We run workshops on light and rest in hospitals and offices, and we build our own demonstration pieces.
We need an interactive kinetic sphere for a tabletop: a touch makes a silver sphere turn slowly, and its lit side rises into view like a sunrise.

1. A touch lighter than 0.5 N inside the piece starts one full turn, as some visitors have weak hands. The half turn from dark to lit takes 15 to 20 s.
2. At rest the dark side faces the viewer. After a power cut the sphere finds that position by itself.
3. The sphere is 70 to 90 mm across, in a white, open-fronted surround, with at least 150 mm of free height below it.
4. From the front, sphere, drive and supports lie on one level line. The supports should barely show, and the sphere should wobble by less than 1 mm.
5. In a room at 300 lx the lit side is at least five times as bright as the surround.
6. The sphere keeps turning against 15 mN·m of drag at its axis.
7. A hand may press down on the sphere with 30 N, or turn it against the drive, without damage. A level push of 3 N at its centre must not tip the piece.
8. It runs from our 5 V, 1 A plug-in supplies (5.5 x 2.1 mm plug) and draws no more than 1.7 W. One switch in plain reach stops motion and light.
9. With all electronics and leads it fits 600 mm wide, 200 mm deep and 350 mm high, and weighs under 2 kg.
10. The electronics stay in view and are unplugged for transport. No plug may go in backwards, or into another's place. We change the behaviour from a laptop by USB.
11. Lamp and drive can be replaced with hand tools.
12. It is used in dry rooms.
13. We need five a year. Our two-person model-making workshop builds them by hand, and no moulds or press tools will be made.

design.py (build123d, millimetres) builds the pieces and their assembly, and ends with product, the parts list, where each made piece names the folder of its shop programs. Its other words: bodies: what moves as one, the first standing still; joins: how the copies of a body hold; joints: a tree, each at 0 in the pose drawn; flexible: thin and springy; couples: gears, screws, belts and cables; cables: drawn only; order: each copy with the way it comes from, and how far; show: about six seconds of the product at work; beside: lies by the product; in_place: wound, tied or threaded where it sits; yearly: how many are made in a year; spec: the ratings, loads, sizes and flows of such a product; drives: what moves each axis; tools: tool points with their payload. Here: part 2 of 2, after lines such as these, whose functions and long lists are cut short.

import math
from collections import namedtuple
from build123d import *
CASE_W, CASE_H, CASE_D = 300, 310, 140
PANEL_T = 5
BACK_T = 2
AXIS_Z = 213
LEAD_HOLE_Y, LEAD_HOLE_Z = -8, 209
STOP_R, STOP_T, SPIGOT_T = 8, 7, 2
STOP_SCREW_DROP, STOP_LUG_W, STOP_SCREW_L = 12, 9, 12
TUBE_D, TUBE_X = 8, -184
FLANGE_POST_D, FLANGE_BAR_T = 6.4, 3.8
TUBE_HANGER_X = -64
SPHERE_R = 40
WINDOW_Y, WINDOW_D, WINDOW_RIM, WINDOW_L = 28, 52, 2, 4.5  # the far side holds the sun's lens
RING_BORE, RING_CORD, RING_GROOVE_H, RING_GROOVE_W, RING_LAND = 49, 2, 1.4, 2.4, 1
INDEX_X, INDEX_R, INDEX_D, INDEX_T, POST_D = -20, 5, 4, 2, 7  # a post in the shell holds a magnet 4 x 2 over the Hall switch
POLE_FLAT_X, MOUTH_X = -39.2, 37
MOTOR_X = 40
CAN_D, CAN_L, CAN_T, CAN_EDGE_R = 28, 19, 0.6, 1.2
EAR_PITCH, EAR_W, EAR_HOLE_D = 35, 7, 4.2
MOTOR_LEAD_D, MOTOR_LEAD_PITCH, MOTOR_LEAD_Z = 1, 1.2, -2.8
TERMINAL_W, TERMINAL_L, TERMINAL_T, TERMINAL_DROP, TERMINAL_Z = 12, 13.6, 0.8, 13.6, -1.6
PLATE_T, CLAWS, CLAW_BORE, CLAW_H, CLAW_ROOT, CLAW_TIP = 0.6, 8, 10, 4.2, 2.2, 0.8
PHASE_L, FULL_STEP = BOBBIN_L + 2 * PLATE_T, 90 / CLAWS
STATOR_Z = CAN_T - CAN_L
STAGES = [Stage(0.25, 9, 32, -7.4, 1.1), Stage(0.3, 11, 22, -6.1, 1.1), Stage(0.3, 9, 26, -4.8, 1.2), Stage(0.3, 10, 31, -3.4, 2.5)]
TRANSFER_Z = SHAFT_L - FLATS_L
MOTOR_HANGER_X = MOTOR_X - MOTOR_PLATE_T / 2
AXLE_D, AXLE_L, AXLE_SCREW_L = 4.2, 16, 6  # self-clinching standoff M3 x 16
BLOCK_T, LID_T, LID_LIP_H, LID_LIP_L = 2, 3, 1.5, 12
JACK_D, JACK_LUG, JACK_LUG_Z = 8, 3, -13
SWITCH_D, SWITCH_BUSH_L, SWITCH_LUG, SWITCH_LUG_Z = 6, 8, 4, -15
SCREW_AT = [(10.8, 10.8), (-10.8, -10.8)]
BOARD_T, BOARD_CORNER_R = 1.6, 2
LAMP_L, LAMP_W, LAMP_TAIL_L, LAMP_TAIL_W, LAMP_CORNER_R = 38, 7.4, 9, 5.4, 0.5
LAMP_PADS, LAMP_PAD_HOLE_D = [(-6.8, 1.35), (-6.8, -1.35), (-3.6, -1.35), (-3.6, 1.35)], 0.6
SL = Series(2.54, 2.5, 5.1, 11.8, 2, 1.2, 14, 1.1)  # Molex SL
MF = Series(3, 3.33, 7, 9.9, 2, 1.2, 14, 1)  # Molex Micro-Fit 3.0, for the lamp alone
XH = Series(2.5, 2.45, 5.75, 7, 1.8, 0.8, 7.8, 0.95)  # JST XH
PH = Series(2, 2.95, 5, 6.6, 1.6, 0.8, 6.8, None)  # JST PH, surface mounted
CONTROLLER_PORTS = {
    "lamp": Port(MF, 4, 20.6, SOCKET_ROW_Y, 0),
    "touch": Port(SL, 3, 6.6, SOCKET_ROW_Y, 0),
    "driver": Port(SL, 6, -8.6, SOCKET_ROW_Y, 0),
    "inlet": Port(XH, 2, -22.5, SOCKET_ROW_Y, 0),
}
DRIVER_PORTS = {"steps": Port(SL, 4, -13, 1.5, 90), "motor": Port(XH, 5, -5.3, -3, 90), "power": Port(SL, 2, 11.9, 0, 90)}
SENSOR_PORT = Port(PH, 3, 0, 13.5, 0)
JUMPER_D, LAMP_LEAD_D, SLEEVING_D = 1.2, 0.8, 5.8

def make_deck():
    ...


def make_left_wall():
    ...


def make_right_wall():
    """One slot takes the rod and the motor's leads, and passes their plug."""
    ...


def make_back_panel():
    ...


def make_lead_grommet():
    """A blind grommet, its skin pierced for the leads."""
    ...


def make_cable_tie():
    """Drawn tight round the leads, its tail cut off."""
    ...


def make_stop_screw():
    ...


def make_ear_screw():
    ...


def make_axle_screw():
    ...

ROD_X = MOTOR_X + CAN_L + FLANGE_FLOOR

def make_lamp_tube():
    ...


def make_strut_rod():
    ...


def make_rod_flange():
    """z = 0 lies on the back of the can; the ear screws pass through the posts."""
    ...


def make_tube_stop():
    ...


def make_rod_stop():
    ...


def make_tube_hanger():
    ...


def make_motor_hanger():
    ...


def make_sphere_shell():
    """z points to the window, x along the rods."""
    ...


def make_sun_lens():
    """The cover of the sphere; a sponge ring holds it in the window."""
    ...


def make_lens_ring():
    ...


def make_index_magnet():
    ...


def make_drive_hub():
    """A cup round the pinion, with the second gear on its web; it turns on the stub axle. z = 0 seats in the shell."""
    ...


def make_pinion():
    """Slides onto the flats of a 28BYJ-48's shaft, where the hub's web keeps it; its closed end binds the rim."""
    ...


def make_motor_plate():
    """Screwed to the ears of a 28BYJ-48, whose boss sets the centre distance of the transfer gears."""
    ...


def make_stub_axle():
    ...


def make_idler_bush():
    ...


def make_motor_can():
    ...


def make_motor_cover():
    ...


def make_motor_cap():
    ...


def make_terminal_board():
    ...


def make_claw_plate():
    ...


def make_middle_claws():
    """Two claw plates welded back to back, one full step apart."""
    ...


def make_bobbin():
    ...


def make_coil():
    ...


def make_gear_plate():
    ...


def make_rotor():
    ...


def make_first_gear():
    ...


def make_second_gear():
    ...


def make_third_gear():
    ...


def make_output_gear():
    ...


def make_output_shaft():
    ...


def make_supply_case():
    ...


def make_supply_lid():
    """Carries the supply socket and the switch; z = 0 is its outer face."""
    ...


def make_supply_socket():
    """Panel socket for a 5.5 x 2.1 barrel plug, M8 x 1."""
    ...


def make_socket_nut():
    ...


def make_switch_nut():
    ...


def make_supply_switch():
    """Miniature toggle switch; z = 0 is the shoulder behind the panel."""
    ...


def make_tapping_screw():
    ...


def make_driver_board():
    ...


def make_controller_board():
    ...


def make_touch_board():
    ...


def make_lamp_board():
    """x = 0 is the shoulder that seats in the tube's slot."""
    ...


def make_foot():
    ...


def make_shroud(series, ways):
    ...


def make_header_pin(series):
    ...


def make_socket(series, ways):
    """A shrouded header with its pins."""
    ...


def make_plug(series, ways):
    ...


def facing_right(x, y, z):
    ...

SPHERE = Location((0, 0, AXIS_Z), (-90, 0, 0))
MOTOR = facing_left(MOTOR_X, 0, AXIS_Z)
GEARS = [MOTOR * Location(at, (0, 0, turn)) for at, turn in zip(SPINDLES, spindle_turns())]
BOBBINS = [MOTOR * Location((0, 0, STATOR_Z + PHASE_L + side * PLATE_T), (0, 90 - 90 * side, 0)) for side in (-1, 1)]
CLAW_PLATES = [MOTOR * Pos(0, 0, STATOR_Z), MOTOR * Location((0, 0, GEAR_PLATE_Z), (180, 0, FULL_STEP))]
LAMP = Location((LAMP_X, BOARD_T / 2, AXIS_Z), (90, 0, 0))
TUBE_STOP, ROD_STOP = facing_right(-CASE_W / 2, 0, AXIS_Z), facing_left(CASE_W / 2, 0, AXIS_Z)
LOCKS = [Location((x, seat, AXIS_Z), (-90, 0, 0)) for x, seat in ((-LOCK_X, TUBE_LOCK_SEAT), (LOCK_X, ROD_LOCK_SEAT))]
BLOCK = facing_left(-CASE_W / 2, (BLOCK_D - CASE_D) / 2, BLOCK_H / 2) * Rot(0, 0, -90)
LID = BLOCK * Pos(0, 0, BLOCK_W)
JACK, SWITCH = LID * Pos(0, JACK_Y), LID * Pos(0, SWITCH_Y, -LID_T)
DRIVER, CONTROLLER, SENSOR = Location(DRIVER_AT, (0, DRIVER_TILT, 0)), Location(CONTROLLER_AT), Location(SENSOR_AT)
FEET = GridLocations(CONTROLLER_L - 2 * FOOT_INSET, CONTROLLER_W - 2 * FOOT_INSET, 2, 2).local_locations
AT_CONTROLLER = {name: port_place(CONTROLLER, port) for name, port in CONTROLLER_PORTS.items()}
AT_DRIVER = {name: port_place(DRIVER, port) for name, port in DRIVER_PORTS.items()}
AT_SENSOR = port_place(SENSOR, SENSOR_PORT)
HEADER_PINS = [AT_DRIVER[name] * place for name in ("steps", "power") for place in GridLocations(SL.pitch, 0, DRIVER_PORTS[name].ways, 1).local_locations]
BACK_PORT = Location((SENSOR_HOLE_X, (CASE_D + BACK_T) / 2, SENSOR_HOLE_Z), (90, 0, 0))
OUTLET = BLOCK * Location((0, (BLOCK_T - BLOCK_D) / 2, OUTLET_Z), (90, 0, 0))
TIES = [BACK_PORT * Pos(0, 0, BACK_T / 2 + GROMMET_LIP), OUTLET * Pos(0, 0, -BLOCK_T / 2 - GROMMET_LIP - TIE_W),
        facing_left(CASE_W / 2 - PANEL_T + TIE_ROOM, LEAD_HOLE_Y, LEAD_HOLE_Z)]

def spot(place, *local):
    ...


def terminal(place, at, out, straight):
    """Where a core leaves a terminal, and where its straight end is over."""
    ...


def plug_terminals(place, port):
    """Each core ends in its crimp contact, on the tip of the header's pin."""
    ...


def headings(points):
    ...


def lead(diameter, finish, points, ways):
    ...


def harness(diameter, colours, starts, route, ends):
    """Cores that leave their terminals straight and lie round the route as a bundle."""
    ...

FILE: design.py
def wiring():
    controller = {name: plug_terminals(AT_CONTROLLER[name], port) for name, port in CONTROLLER_PORTS.items()}
    driver = {name: plug_terminals(AT_DRIVER[name], port) for name, port in DRIVER_PORTS.items()}
    windings = [terminal(MOTOR, (k * MOTOR_LEAD_PITCH, -TERMINAL_DROP - TERMINAL_T, MOTOR_LEAD_Z), (0, -1, 0), 3) for k in range(-2, 3)]
    # Two cores are soldered in from the back of the lamp board and two from its front
    faces = 2 * [-LAMP_LEAD_D / 2] + 2 * [BOARD_T + LAMP_LEAD_D / 2]
    lamp = [terminal(LAMP, (x, y, z), (-1, 0, 0), LAMP_TAIL_L + x + 1) for (x, y), z in zip(LAMP_PADS, faces)]
    jack = [terminal(JACK, (x, 0, JACK_LUG_Z), (0, 0, -1), 1) for x in (JACK_LUG, -JACK_LUG)]
    switch = [terminal(SWITCH, (x, 0, SWITCH_LUG_Z), (0, 0, -1), 1) for x in (SWITCH_LUG, 0)]
    through_wall = [(CASE_W / 2 - x, LEAD_HOLE_Y, LEAD_HOLE_Z) for x in (12, PANEL_T + 1, 0, -STOP_T)]
    motor_route = [(48, -1, 190), (57, -2, 188), (68, -4, 192), (79, -6, 202), (91, -7, 209), (109, -8, 211), *through_wall, (169, -7, 199), (178, -6, 182), (183, -5, 159), (179, -4, 136), (174, -4, 121)]
    in_tube = [(x, 0, AXIS_Z - 1.7) for x in (TUBE_X - 2, TUBE_X + 4, -160, -145, -75, -60)] + [(-46, 0, AXIS_Z)]
    lamp_route = [(-202, 30, 37), (-214, 30, 45), (-234, 28, 70), (-244, 18, 130), (-226, 6, 186), (-199, 0, 207), *in_tube]
    through_back = [spot(BACK_PORT, 0, 0, z) for z in (-7, -3, 3, 7)]
    touch_route = [(-212, 33, 37), (-219, 39, 44), (-228, 54, 46), (-228, 74, 28), (-214, 84, 8), (-188, 84, 3), (-150, 84, 2.5), (0, 86, 2.5), (30, 90, 6), *through_back, (46, 46, 17), (52, 33, 24)]
    behind_case = [(-236, 92, 8), (-200, 96, 4), (-150, 96, 4), (60, 98, 4), (150, 86, 6), (187, 78, 15), (214, 70, 19), (232, 45, 45)]
    beside = lambda gap: [(x, y + gap, z) for x, y, z in behind_case]
    step_route = [(-231, 33, 34), (-243, 46, 37), (-252, 74, 26), *beside(1.2), (228, 18, 88), (207, 8, 106), (192, 5, 116), (178, 3, 122)]
    power_route = [(-223, 34, 36), (-235, 48, 41), (-245, 72, 28), *beside(-1.5), (226, 14, 84), (212, 4, 104), (197, 0, 111)]
    sleeved = [Vector(p) for p in behind_case]
    through_outlet = [spot(OUTLET, 0, 0, z) for z in (-6, -3, 3, 6)]
    inlet_route = [*through_outlet, (-166, -28, 7), (-184, -25, 2.5), (-215, -25, 2), (-249, -23, 4), (-260, -2, 18), (-254, 17, 29), (-244, 27, 28)]
    return [
        *harness(MOTOR_LEAD_D, ["blue", "pink", "red", "orange", "yellow"], windings, motor_route, [driver["motor"][pin - 1] for pin in (5, 4, 1, 2, 3)]),
        *harness(LAMP_LEAD_D, ["black", "dark grey", "grey", "black"], controller["lamp"], lamp_route, lamp),
        *harness(JUMPER_D, ["black", "dark grey", "black"], controller["touch"], touch_route, plug_terminals(AT_SENSOR, SENSOR_PORT)),
        *harness(JUMPER_D, ["#3b3570", "#4a3f86", "#2f3f86", "#3b3570"], controller["driver"][:4], step_route, driver["steps"]),
        *harness(JUMPER_D, ["orange", "brown"], controller["driver"][4:], power_route, driver["power"]),
        *harness(JUMPER_D, ["red", "black"], [switch[1], jack[1]], inlet_route, controller["inlet"]),
        *harness(JUMPER_D, ["red"], jack[:1], [spot(BLOCK, SWITCH_LUG, 0, 4.5)], switch[:1]),
        # A sleeve keeps the driver's six leads together behind the case
        lead(SLEEVING_D, "black rubber", sleeved, headings(sleeved)),
    ]


# Terms of the parts list

def made(folder, material, finish):
    return {"folder": folder, "material": material, "finish": finish}


def bought(name, material, finish, grams):
    return {"bought": name, "material": material, "finish": finish, "grams": grams}


def copies(name, count):
    return [f"{name}-{k + 1}" for k in range(count)]


def plugs(headers):
    return [name.replace("header", "plug") for name in headers]


def put(names, way, travel):
    return {"put": [names] if isinstance(names, str) else names, "from": list(way), "travel": travel}


def hinge(name, place):
    return {"name": name, "type": "hinge", "on": "frame", "moves": name, "at": list(place.position), "axis": LEFT}


LEFT, RIGHT, FRONT, REAR, UP, DOWN = (-1, 0, 0), (1, 0, 0), (0, -1, 0), (0, 1, 0), (0, 0, 1), (0, 0, -1)
OFF_DRIVER = spot(DRIVER, 0, 0, 1) - DRIVER.position
SPHERE_SPEED = 10.6  # degrees a second, at 120 half-steps a second
WHITE, WHITE_RUBBER = "#eeeeea plastic", "#eeeeea rubber"
STEPPER = "28BYJ-48 stepper motor 5 V 1.2 W with 63.68:1 spur gearbox"
STEPPER_PARTS = ["Motor can-1", "Motor cover-1", "Motor cap-1", "Motor terminal board-1", *copies("Motor claw plate", 2), "Motor middle claws-1", *copies("Motor bobbin", 2),
                 *copies("Motor coil", 2), "Motor gear plate-1", "Motor rotor-1", "Motor first gear-1", "Motor second gear-1", "Motor third gear-1",
                 "Motor output gear-1", "Motor output shaft-1"]
DRIVER_INLETS = "Molex SL shrouded header 3 A, 4-way and 2-way"
DRIVER_PINS = copies("Header pin", len(HEADER_PINS))
CONTROLLER_HEADERS = ["Lamp header-1", "Sensor header-1", "Driver header-1", "Inlet header-1"]
DRIVER_HEADERS = ["Feed header-1", "Step header-1", "Winding header-1"]
HEADERS = [*CONTROLLER_HEADERS, *DRIVER_HEADERS, "Touch header-1"]


if __name__ == "__main__":
    deck, claw_plate, bobbin, coil = make_deck(), make_claw_plate(), make_bobbin(), make_coil()
    screw, stop_screw, ear_screw = make_tapping_screw(), make_stop_screw(), make_ear_screw()
    foot, header_pin, lead_grommet, tie = make_foot(), make_header_pin(SL), make_lead_grommet(), make_cable_tie()
    assembly = Compound(children=[
        *[Location((0, 0, z), (0, 0, 90)) * deck for z in (0, CASE_H - PANEL_T)],  # Deck
        facing_right(-CASE_W / 2, 0, CASE_H / 2) * make_left_wall(),  # Left wall-1
        facing_right(CASE_W / 2 - PANEL_T, 0, CASE_H / 2) * make_right_wall(),  # Right wall-1
        Location((0, CASE_D / 2 + BACK_T, CASE_H / 2), (90, 0, 0)) * make_back_panel(),  # Back panel-1
        *[place * lead_grommet for place in (BACK_PORT, OUTLET)],  # Lead grommet
        *[place * tie for place in TIES],  # Cable tie
        facing_right(TUBE_X, 0, AXIS_Z) * make_lamp_tube(),  # Lamp tube-1
        LAMP * make_lamp_board(),  # Lamp board-1
        facing_right(ROD_X, 0, AXIS_Z) * make_strut_rod(),  # Strut rod-1
        facing_right(MOTOR_X + CAN_L, 0, AXIS_Z) * make_rod_flange(),  # Rod flange-1
        TUBE_STOP * make_tube_stop(),  # Tube stop-1
        ROD_STOP * make_rod_stop(),  # Rod stop-1
        *[place * Location((0, -STOP_SCREW_DROP, -STOP_T), (180, 0, 0)) * stop_screw for place in (TUBE_STOP, ROD_STOP)],  # Stop screw
        *[place * screw for place in LOCKS],  # Cross screw
        Pos(TUBE_HANGER_X, 0, AXIS_Z) * make_tube_hanger(),  # Tube hanger-1
        Pos(MOTOR_HANGER_X, 0, AXIS_Z) * make_motor_hanger(),  # Motor hanger-1
        SPHERE * make_sphere_shell(),  # Sphere shell-1
        SPHERE * make_sun_lens(),  # Sun lens-1
        SPHERE * Pos(0, 0, WINDOW_Y - RING_LAND - RING_GROOVE_W / 2) * make_lens_ring(),  # Lens ring-1
        facing_right(POLE_FLAT_X, 0, AXIS_Z) * make_idler_bush(),  # Idler bush-1
        MOTOR * Pos(0, 0, TRANSFER_Z) * make_drive_hub(),  # Drive hub-1
        SPHERE * Pos(INDEX_X, 0, -INDEX_R - INDEX_T) * make_index_magnet(),  # Index magnet-1
        GEARS[4] * Pos(0, 0, TRANSFER_Z) * make_pinion(),  # Pinion-1
        MOTOR * make_motor_plate(),  # Motor plate-1
        MOTOR * make_stub_axle(),  # Stub axle-1
        MOTOR * Pos(0, 0, AXLE_L) * make_axle_screw(),  # Axle screw-1
        *[MOTOR * Location((x, 0, -CAN_L - FLANGE_BAR_T), (180, 0, 0)) * ear_screw for x in (-EAR_PITCH / 2, EAR_PITCH / 2)],  # Ear screw
        MOTOR * make_motor_can(),  # Motor can-1
        MOTOR * make_motor_cover(),  # Motor cover-1
        MOTOR * make_motor_cap(),  # Motor cap-1
        MOTOR * make_terminal_board(),  # Motor terminal board-1
        *[place * claw_plate for place in CLAW_PLATES],  # Motor claw plate
        MOTOR * Pos(0, 0, STATOR_Z + PHASE_L - PLATE_T) * make_middle_claws(),  # Motor middle claws-1
        *[place * bobbin for place in BOBBINS],  # Motor bobbin
        *[place * coil for place in BOBBINS],  # Motor coil
        MOTOR * make_gear_plate(),  # Motor gear plate-1
        GEARS[0] * make_rotor(),  # Motor rotor-1
        GEARS[1] * make_first_gear(),  # Motor first gear-1
        GEARS[2] * make_second_gear(),  # Motor second gear-1
        GEARS[3] * make_third_gear(),  # Motor third gear-1
        GEARS[4] * make_output_gear(),  # Motor output gear-1
        GEARS[4] * make_output_shaft(),  # Motor output shaft-1
        BLOCK * make_supply_case(),  # Supply case-1
        LID * make_supply_lid(),  # Supply lid-1
        JACK * make_supply_socket(),  # Supply socket-1
        JACK * Location((0, 0, -LID_T), (180, 0, 0)) * make_socket_nut(),  # Socket nut-1
        SWITCH * make_supply_switch(),  # Supply switch-1
        SWITCH * Pos(0, 0, LID_T) * make_switch_nut(),  # Switch nut-1
        *[LID * Pos(x, y) * screw for x, y in SCREW_AT],  # Lid screw
        DRIVER * make_driver_board(),  # Driver board-1
        CONTROLLER * make_controller_board(),  # Controller board-1
        SENSOR * make_touch_board(),  # Touch board-1
        *[CONTROLLER * place * foot for place in FEET],  # Foot
        AT_CONTROLLER["lamp"] * make_socket(MF, 4),  # Lamp header-1
        AT_CONTROLLER["lamp"] * make_plug(MF, 4),  # Lamp plug-1
        AT_CONTROLLER["touch"] * make_socket(SL, 3),  # Sensor header-1
        AT_CONTROLLER["touch"] * make_plug(SL, 3),  # Sensor plug-1
        AT_CONTROLLER["driver"] * make_socket(SL, 6),  # Driver header-1
        AT_CONTROLLER["driver"] * make_plug(SL, 6),  # Driver plug-1
        AT_CONTROLLER["inlet"] * make_socket(XH, 2),  # Inlet header-1
        AT_CONTROLLER["inlet"] * make_plug(XH, 2),  # Inlet plug-1
        AT_DRIVER["steps"] * make_shroud(SL, 4),  # Step header-1
        AT_DRIVER["steps"] * make_plug(SL, 4),  # Step plug-1
        AT_DRIVER["power"] * make_shroud(SL, 2),  # Feed header-1
        AT_DRIVER["power"] * make_plug(SL, 2),  # Feed plug-1
        *[place * header_pin for place in HEADER_PINS],  # Header pin
        AT_DRIVER["motor"] * make_socket(XH, 5),  # Winding header-1
        AT_DRIVER["motor"] * make_plug(XH, 5),  # Winding plug-1
        AT_SENSOR * make_socket(PH, 3),  # Touch header-1
        AT_SENSOR * make_plug(PH, 3),  # Touch plug-1
    ])

product = {
    "name": "Kinetic sphere",
    "yearly": 5,
    "pieces": {
        "Deck": made("deck", "acrylic", WHITE),
        "Left wall": made("left_wall", "acrylic", WHITE),
        "Right wall": made("right_wall", "acrylic", WHITE),
        "Back panel": made("back_panel", "acrylic", WHITE),
        "Lamp tube": made("lamp_tube", "PC", "clear"),
        "Strut rod": made("strut_rod", "PC", "clear"),
        "Rod flange": made("rod_flange", "resin", "clear"),
        "Tube stop": made("tube_stop", "PETG", WHITE),
        "Rod stop": made("rod_stop", "PETG", WHITE),
        # Both hangers are the same soft binding wire, and their eyes are closed with pliers once they are in place
        "Tube hanger": {**made("tube_hanger", "mild steel S235", "blackened steel"), "flexible": True},
        "Motor hanger": made("motor_hanger", "mild steel S235", "blackened steel"),
        "Sphere shell": {**made("sphere_shell", "resin", "#86837f metallic paint"), "inside": "white plastic"},
        "Sun lens": made("sun_lens", "resin", "#fff1cf translucent plastic"),
        "Idler bush": made("idler_bush", "PA6", "dark grey plastic"),
        "Drive hub": made("drive_hub", "resin", "white plastic"),
        "Pinion": made("pinion", "PETG", "white plastic"),
        "Motor plate": made("motor_plate", "galvanised steel DX51D", "zinc steel"),
        "Supply case": made("supply_case", "PLA", WHITE),
        "Supply lid": made("supply_lid", "PLA", WHITE),
        "Driver board": made("driver_board", "FR4", "black plastic"),
        "Controller board": made("controller_board", "FR4", "black plastic"),
        "Touch board": made("touch_board", "FR4", "white plastic"),
        "Lamp board": made("lamp_board", "FR4", "white plastic"),
        "Motor can": bought(STEPPER, "steel DC01", "zinc steel", 9.5),
        "Motor cover": bought(STEPPER, "steel DC01", "zinc steel", 4),
        "Motor cap": bought(STEPPER, "PA6", "#1f3a8c plastic", 0.7),
        "Motor terminal board": bought(STEPPER, "FR4", "green plastic", 0.3),
        "Motor claw plate": bought(STEPPER, "steel DC01", "steel", 2.3),
        "Motor middle claws": bought(STEPPER, "steel DC01", "steel", 4.6),
        "Motor bobbin": bought(STEPPER, "PA6", "white plastic", 0.5),
        "Motor coil": bought(STEPPER, "copper", "copper", 2.6),
        "Motor gear plate": bought(STEPPER, "steel DC01", "zinc steel", 2.5),
        "Motor rotor": bought(STEPPER, "ferrite", "dark grey plastic", 2.4),
        "Motor first gear": bought(STEPPER, "acetal (POM)", "white plastic", 0.1),
        "Motor second gear": bought(STEPPER, "acetal (POM)", "white plastic", 0.1),
        "Motor third gear": bought(STEPPER, "acetal (POM)", "white plastic", 0.1),
        "Motor output gear": bought(STEPPER, "acetal (POM)", "white plastic", 0.2),
        "Motor output shaft": bought(STEPPER, "brass C360", "brass", 1.8),
        "Lens ring": bought("soft silicone sponge cord ring 49 x 2", "foam", "white rubber", 0.2),
        "Index magnet": {"bought": "MAGNET 4x2"},
        "Stub axle": {"bought": "STANDOFF M3x16"},
        "Axle screw": {"bought": "ISO7045 M3x6"},
        "Ear screw": {"bought": "ISO7045 M3x25"},
        "Stop screw": {"bought": "ISO7045 M3x12"},
        "Cross screw": {"bought": "TAPPING 2.2x9.5"},
        "Lead grommet": bought("blind grommet for a 10 mm hole in a 2 mm panel", "rubber EPDM", WHITE_RUBBER, 0.4),
        "Cable tie": bought("cable tie 2.5 x 100", "PA6", WHITE, 0.1),
        "Supply socket": {"bought": "JACK 5.5x2.1"},
        "Socket nut": {"bought": "ISO4035 M8x1"},
        "Supply switch": {**bought("MTS-102 toggle switch 30 V 3 A", "PA6", "dark grey plastic", 4),
                          "threads": [{"male": True, "d": SWITCH_D, "pitch": 0.75, "from": [0, 0, 0], "to": [0, 0, SWITCH_BUSH_L]}]},
        "Switch nut": {"bought": "ISO4035 M6x0.75"},
        "Lid screw": {"bought": "TAPPING 2.2x9.5"},
        "Foot": {"bought": "FOOT 8x6"},
        "Lamp header": bought("Molex Micro-Fit 3.0 single-row vertical header 4-way 5 A", "PA6", "black plastic", 1.1),
        "Lamp plug": bought("Molex Micro-Fit 3.0 single-row crimp plug 4-way 5 A", "PA6", "black plastic", 0.8),
        "Sensor header": bought("Molex SL shrouded header 3-way 3 A", "PA6", "black plastic", 0.7),
        "Sensor plug": bought("Molex SL crimp plug 3-way 3 A", "PA6", "black plastic", 0.5),
        "Driver header": bought("Molex SL shrouded header 6-way 3 A", "PA6", "black plastic", 1.3),
        "Driver plug": bought("Molex SL crimp plug 6-way 3 A", "PA6", "black plastic", 0.9),
        "Inlet header": bought("JST XH header B2B-XH-A 3 A", "PA6", "white plastic", 0.2),
        "Inlet plug": bought("JST XH crimp plug XHP-2 3 A", "PA6", "white plastic", 0.2),
        "Step header": bought(DRIVER_INLETS, "PA6", "black plastic", 0.8),
        "Step plug": bought("Molex SL crimp plug 4-way 3 A", "PA6", "black plastic", 0.6),
        "Feed header": bought(DRIVER_INLETS, "PA6", "black plastic", 0.4),
        "Header pin": bought(DRIVER_INLETS, "brass C260", "brass", 0.03),
        "Feed plug": bought("Molex SL crimp plug 2-way 3 A", "PA6", "black plastic", 0.3),
        "Winding header": bought("JST XH header B5B-XH-A 3 A", "PA6", "white plastic", 0.5),
        "Winding plug": bought("JST XH crimp plug XHP-5 3 A", "PA6", "white plastic", 0.4),
        "Touch header": bought("JST PH header B3B-PH-SM4-TB 2 A", "PA6", "white plastic", 0.4),
        "Touch plug": bought("JST PH crimp plug PHR-3 2 A", "PA6", "white plastic", 0.2),
    },
    "bodies": {
        "frame": ["Deck-1"],
        "sphere": ["Sphere shell-1", "Sun lens-1", "Lens ring-1", "Idler bush-1", "Drive hub-1", "Index magnet-1"],
        "output": ["Motor output shaft-1", "Motor output gear-1", "Pinion-1"],
        "third gear": ["Motor third gear-1"],
        "second gear": ["Motor second gear-1"],
        "first gear": ["Motor first gear-1"],
        "rotor": ["Motor rotor-1"],
    },
    # Glue is solvent cement between two panels, and epoxy where no other is named
    "joins": [
        *[[deck, wall, "glue"] for deck in copies("Deck", 2) for wall in ("Left wall-1", "Right wall-1")],
        *[[panel, "Back panel-1", "glue"] for panel in ("Deck-1", "Deck-2", "Left wall-1", "Right wall-1")],
        ["Lead grommet-1", "Back panel-1", "snap"],
        ["Lead grommet-2", "Supply case-1", "snap"],
        # The glue round the lamp board's tail also pots its leads in the tube
        ["Lamp board-1", "Lamp tube-1", "glue"],
        ["Strut rod-1", "Rod flange-1", "glue"],

        # A plug fills the boss's hole while the standoff is clinched beside it
        ["Stub axle-1", "Motor plate-1", "press"],
        # A bead of hot-melt glue keeps each hanger in its place on the roof
        ["Tube hanger-1", "Deck-2", "glue"],
        ["Motor hanger-1", "Deck-2", "glue"],
        # The tube is not joined to its hanger, but lies in both of its eyes
        ["Motor hanger-1", "Motor plate-1", "linked"],
        ["Lens ring-1", "Sun lens-1", "press"],
        ["Lens ring-1", "Sphere shell-1", "press"],
        # Bush and hub are held in line by a mandrel while their glue sets
        ["Idler bush-1", "Sphere shell-1", "glue"],
        ["Drive hub-1", "Sphere shell-1", "glue"],
        # The magnet's south pole faces the axis
        ["Index magnet-1", "Sphere shell-1", "glue"],
        ["Supply case-1", "Left wall-1", "glue"],
        # The touch board sticks on double-sided tape that peels off, and the feet are self-adhesive
        ["Touch board-1", "Deck-1", "glue"],
        *[[foot, "Controller board-1", "glue"] for foot in copies("Foot", 4)],
        *[[header, "Controller board-1", "solder"] for header in CONTROLLER_HEADERS],
        *[[header, "Driver board-1", "solder"] for header in DRIVER_HEADERS],
        *[[pin, "Driver board-1", "solder"] for pin in DRIVER_PINS],
        ["Touch header-1", "Touch board-1", "solder"],
        # A plug holds by its sprung contacts, some also by a latch, and comes out by hand
        *[[plug, header, "press"] for plug, header in zip(plugs(HEADERS), HEADERS)],
        *[[plug, pin, "press"] for plug, pin in zip(4 * ["Step plug-1"] + 2 * ["Feed plug-1"], DRIVER_PINS)],
    ],
    "joints": [
        hinge("sphere", SPHERE),
        *[hinge(name, place) for name, place in zip(("rotor", "first gear", "second gear", "third gear", "output"), GEARS)],
    ],
    "couples": [
        {"follows": "output", "drive": "sphere", "ratio": -1, "between": ["Pinion-1", "Drive hub-1"]},
        {"follows": "third gear", "drive": "output", "ratio": -STAGES[3].wheel / STAGES[3].pinion, "between": ["Motor third gear-1", "Motor output gear-1"]},
        {"follows": "second gear", "drive": "third gear", "ratio": -STAGES[2].wheel / STAGES[2].pinion, "between": ["Motor second gear-1", "Motor third gear-1"]},
        {"follows": "first gear", "drive": "second gear", "ratio": -STAGES[1].wheel / STAGES[1].pinion, "between": ["Motor first gear-1", "Motor second gear-1"]},
        {"follows": "rotor", "drive": "first gear", "ratio": -STAGES[0].wheel / STAGES[0].pinion, "between": ["Motor rotor-1", "Motor first gear-1"]},
    ],
    # No brake or stop: the gearbox's friction holds the sphere. The controller counts steps from the index magnet.
    # The motor pulls in 29 and runs 34 N mm at 5 V and 120 half-steps a second; the driver leaves it 4 V, and the transfer gears pass nine tenths.
    "drives": [{"joint": "sphere", "by": ["Motor can-1", "Motor rotor-1"], "rated": 0.021, "peak": 0.024, "speed": SPHERE_SPEED, "brake": False}],
    "tools": [{"on": "Sun lens-1", "at": [0, SPHERE_R, AXIS_Z], "payload_kg": 0}],
    # Rail: 5 V, 1 A, from a plug-in supply through the supply socket, the switch and a 0.5 A fuse with a clamp diode on the controller board.
    # The switch stops motor and lamp; a diode keeps the Arduino Nano's USB power from both.
    # Motor: 240 mA at most from the ULN2003 on the driver board, by its five leads; red is the common plus. The coils are off at rest.
    # Driver board: 5 V by the orange and brown pair, four phases from D8 to D11 by the violet leads.
    # Touch sensor: 5 V, 1 mA; its output reaches D2 by the three dark leads through the back. A touch starts one turn.
    # Lamp board: 5 V by the four cores in the tube; it stands still, so no lead twists. Two LEDs of 30 mA, 25 lm in all, dimmed by a transistor on D5.
    # Index: the Hall switch on the lamp board, 5 V, 8 mA, pulls D3 low while the magnet is at the front and the lens at the back.
    # At power-up and at the end of each turn the sphere stops in the middle of that arc, so no lost step or power cut shifts its rest.
    # The Nano's program is loaded over USB and is no part of this design.
    "cables": wiring(),
    # Each grommet is threaded on its leads before their plug is fitted. The motor's leads are laid into the rod's stop once their plug has passed the wall.
    # To change the lamp, undo its cross screw and draw out the tube. To change the motor, undo the rod's stop and the two ear screws and draw it
    # to the right with its pinion: plate and sphere stay on hanger and tube.
    "order": [
        {"put": ["Deck-1"]},
        put(["Left wall-1", "Right wall-1"], UP, 20),
        put("Deck-2", UP, 20),
        put("Back panel-1", REAR, 20),
        {"group": "ball", "steps": [
            {"put": ["Sphere shell-1"]},
            {"put": ["Drive hub-1"], "path": [[-31, 0, 0], [0, 70, 0]]},
            put("Idler bush-1", LEFT, 15),
            put("Index magnet-1", REAR, 50),
        ]},
        {"group": "lens", "steps": [{"put": ["Sun lens-1"]}, put("Lens ring-1", FRONT, 10)]},
        {"group": "plate", "steps": [{"put": ["Motor plate-1"]}, put("Stub axle-1", RIGHT, 20)]},
        {"group": "sun", "steps": [
            {"put": STEPPER_PARTS},
            put("@plate", LEFT, 20),
            put("Rod flange-1", RIGHT, 25),
            put(copies("Ear screw", 2), RIGHT, 30),
            put("Pinion-1", LEFT, 20),
            put("Strut rod-1", RIGHT, 15),
            put("@ball", LEFT, 25),
            # The axle's screw and its driver pass along the axis, through the idler bush
            put("Axle screw-1", LEFT, 75),
            put("@lens", REAR, 20),
        ]},
        {"put": ["@sun"], "path": [[-60, 0, 0], [0, -130, 0]]},
        put("Rod stop-1", RIGHT, 55),
        put("Stop screw-2", RIGHT, 15),
        put("Cross screw-2", REAR, 15),
        {"put": ["Cable tie-3"], "in_place": "tied"},
        put("Tube stop-1", LEFT, 15),
        put("Stop screw-1", LEFT, 15),
        {"group": "lamp", "steps": [{"put": ["Lamp tube-1"]}, put("Lamp board-1", RIGHT, 20)]},
        put("@lamp", LEFT, 175),
        put("Cross screw-1", REAR, 15),
        {"put": ["Tube hanger-1"], "in_place": "tied"},
        {"put": ["Motor hanger-1"], "in_place": "threaded"},
        {"group": "lid", "steps": [
            {"put": ["Supply lid-1"]},
            put("Supply switch-1", RIGHT, 25),
            put("Switch nut-1", LEFT, 20),
            put("Supply socket-1", LEFT, 20),
            put("Socket nut-1", RIGHT, 15),
        ]},
        {"group": "supply", "steps": [
            {"put": ["Supply case-1"]},
            put("Lead grommet-2", REAR, 15),
            {"put": ["Cable tie-2"], "in_place": "tied"},
            put("@lid", LEFT, 25),
            put(copies("Lid screw", 2), LEFT, 15),
        ]},
        put("@supply", LEFT, 20),
        {"group": "sensor", "steps": [{"put": ["Touch board-1"]}, put("Touch header-1", UP, 10)]},
        put("@sensor", UP, 30),
        put("Touch plug-1", UP, 15),
        put("Lead grommet-1", REAR, 15),
        {"put": ["Cable tie-1"], "in_place": "tied"},
        {"group": "controller", "steps": [{"put": ["Controller board-1"]}, put(CONTROLLER_HEADERS, UP, 10), put(copies("Foot", 4), DOWN, 10), put(plugs(CONTROLLER_HEADERS), UP, 15)]},
        put("@controller", UP, 30),
        {"group": "driver", "steps": [{"put": ["Driver board-1"]}, put([*DRIVER_HEADERS, *DRIVER_PINS], OFF_DRIVER, 10), put(plugs(DRIVER_HEADERS), OFF_DRIVER, 15)]},
        put("@driver", RIGHT, 30),
    ],
    # The controller stands on the table; the driver hangs on the motor's leads, whose cable tie bears on the rod's stop
    "beside": ["Controller board-1"],
    "show": [
        {"light": True, "seconds": 0.3},
        {"move": {"sphere": 180}, "seconds": round(180 / SPHERE_SPEED), "steady": True},
    ],
    "spec": {"grams": 1250, "volts": 5, "watts": 1.7,
             "work": [{"drive": "sphere", "by": "motor", "out": "sphere", "travel": 360, "newtons": 15, "rated": 21}]},
}
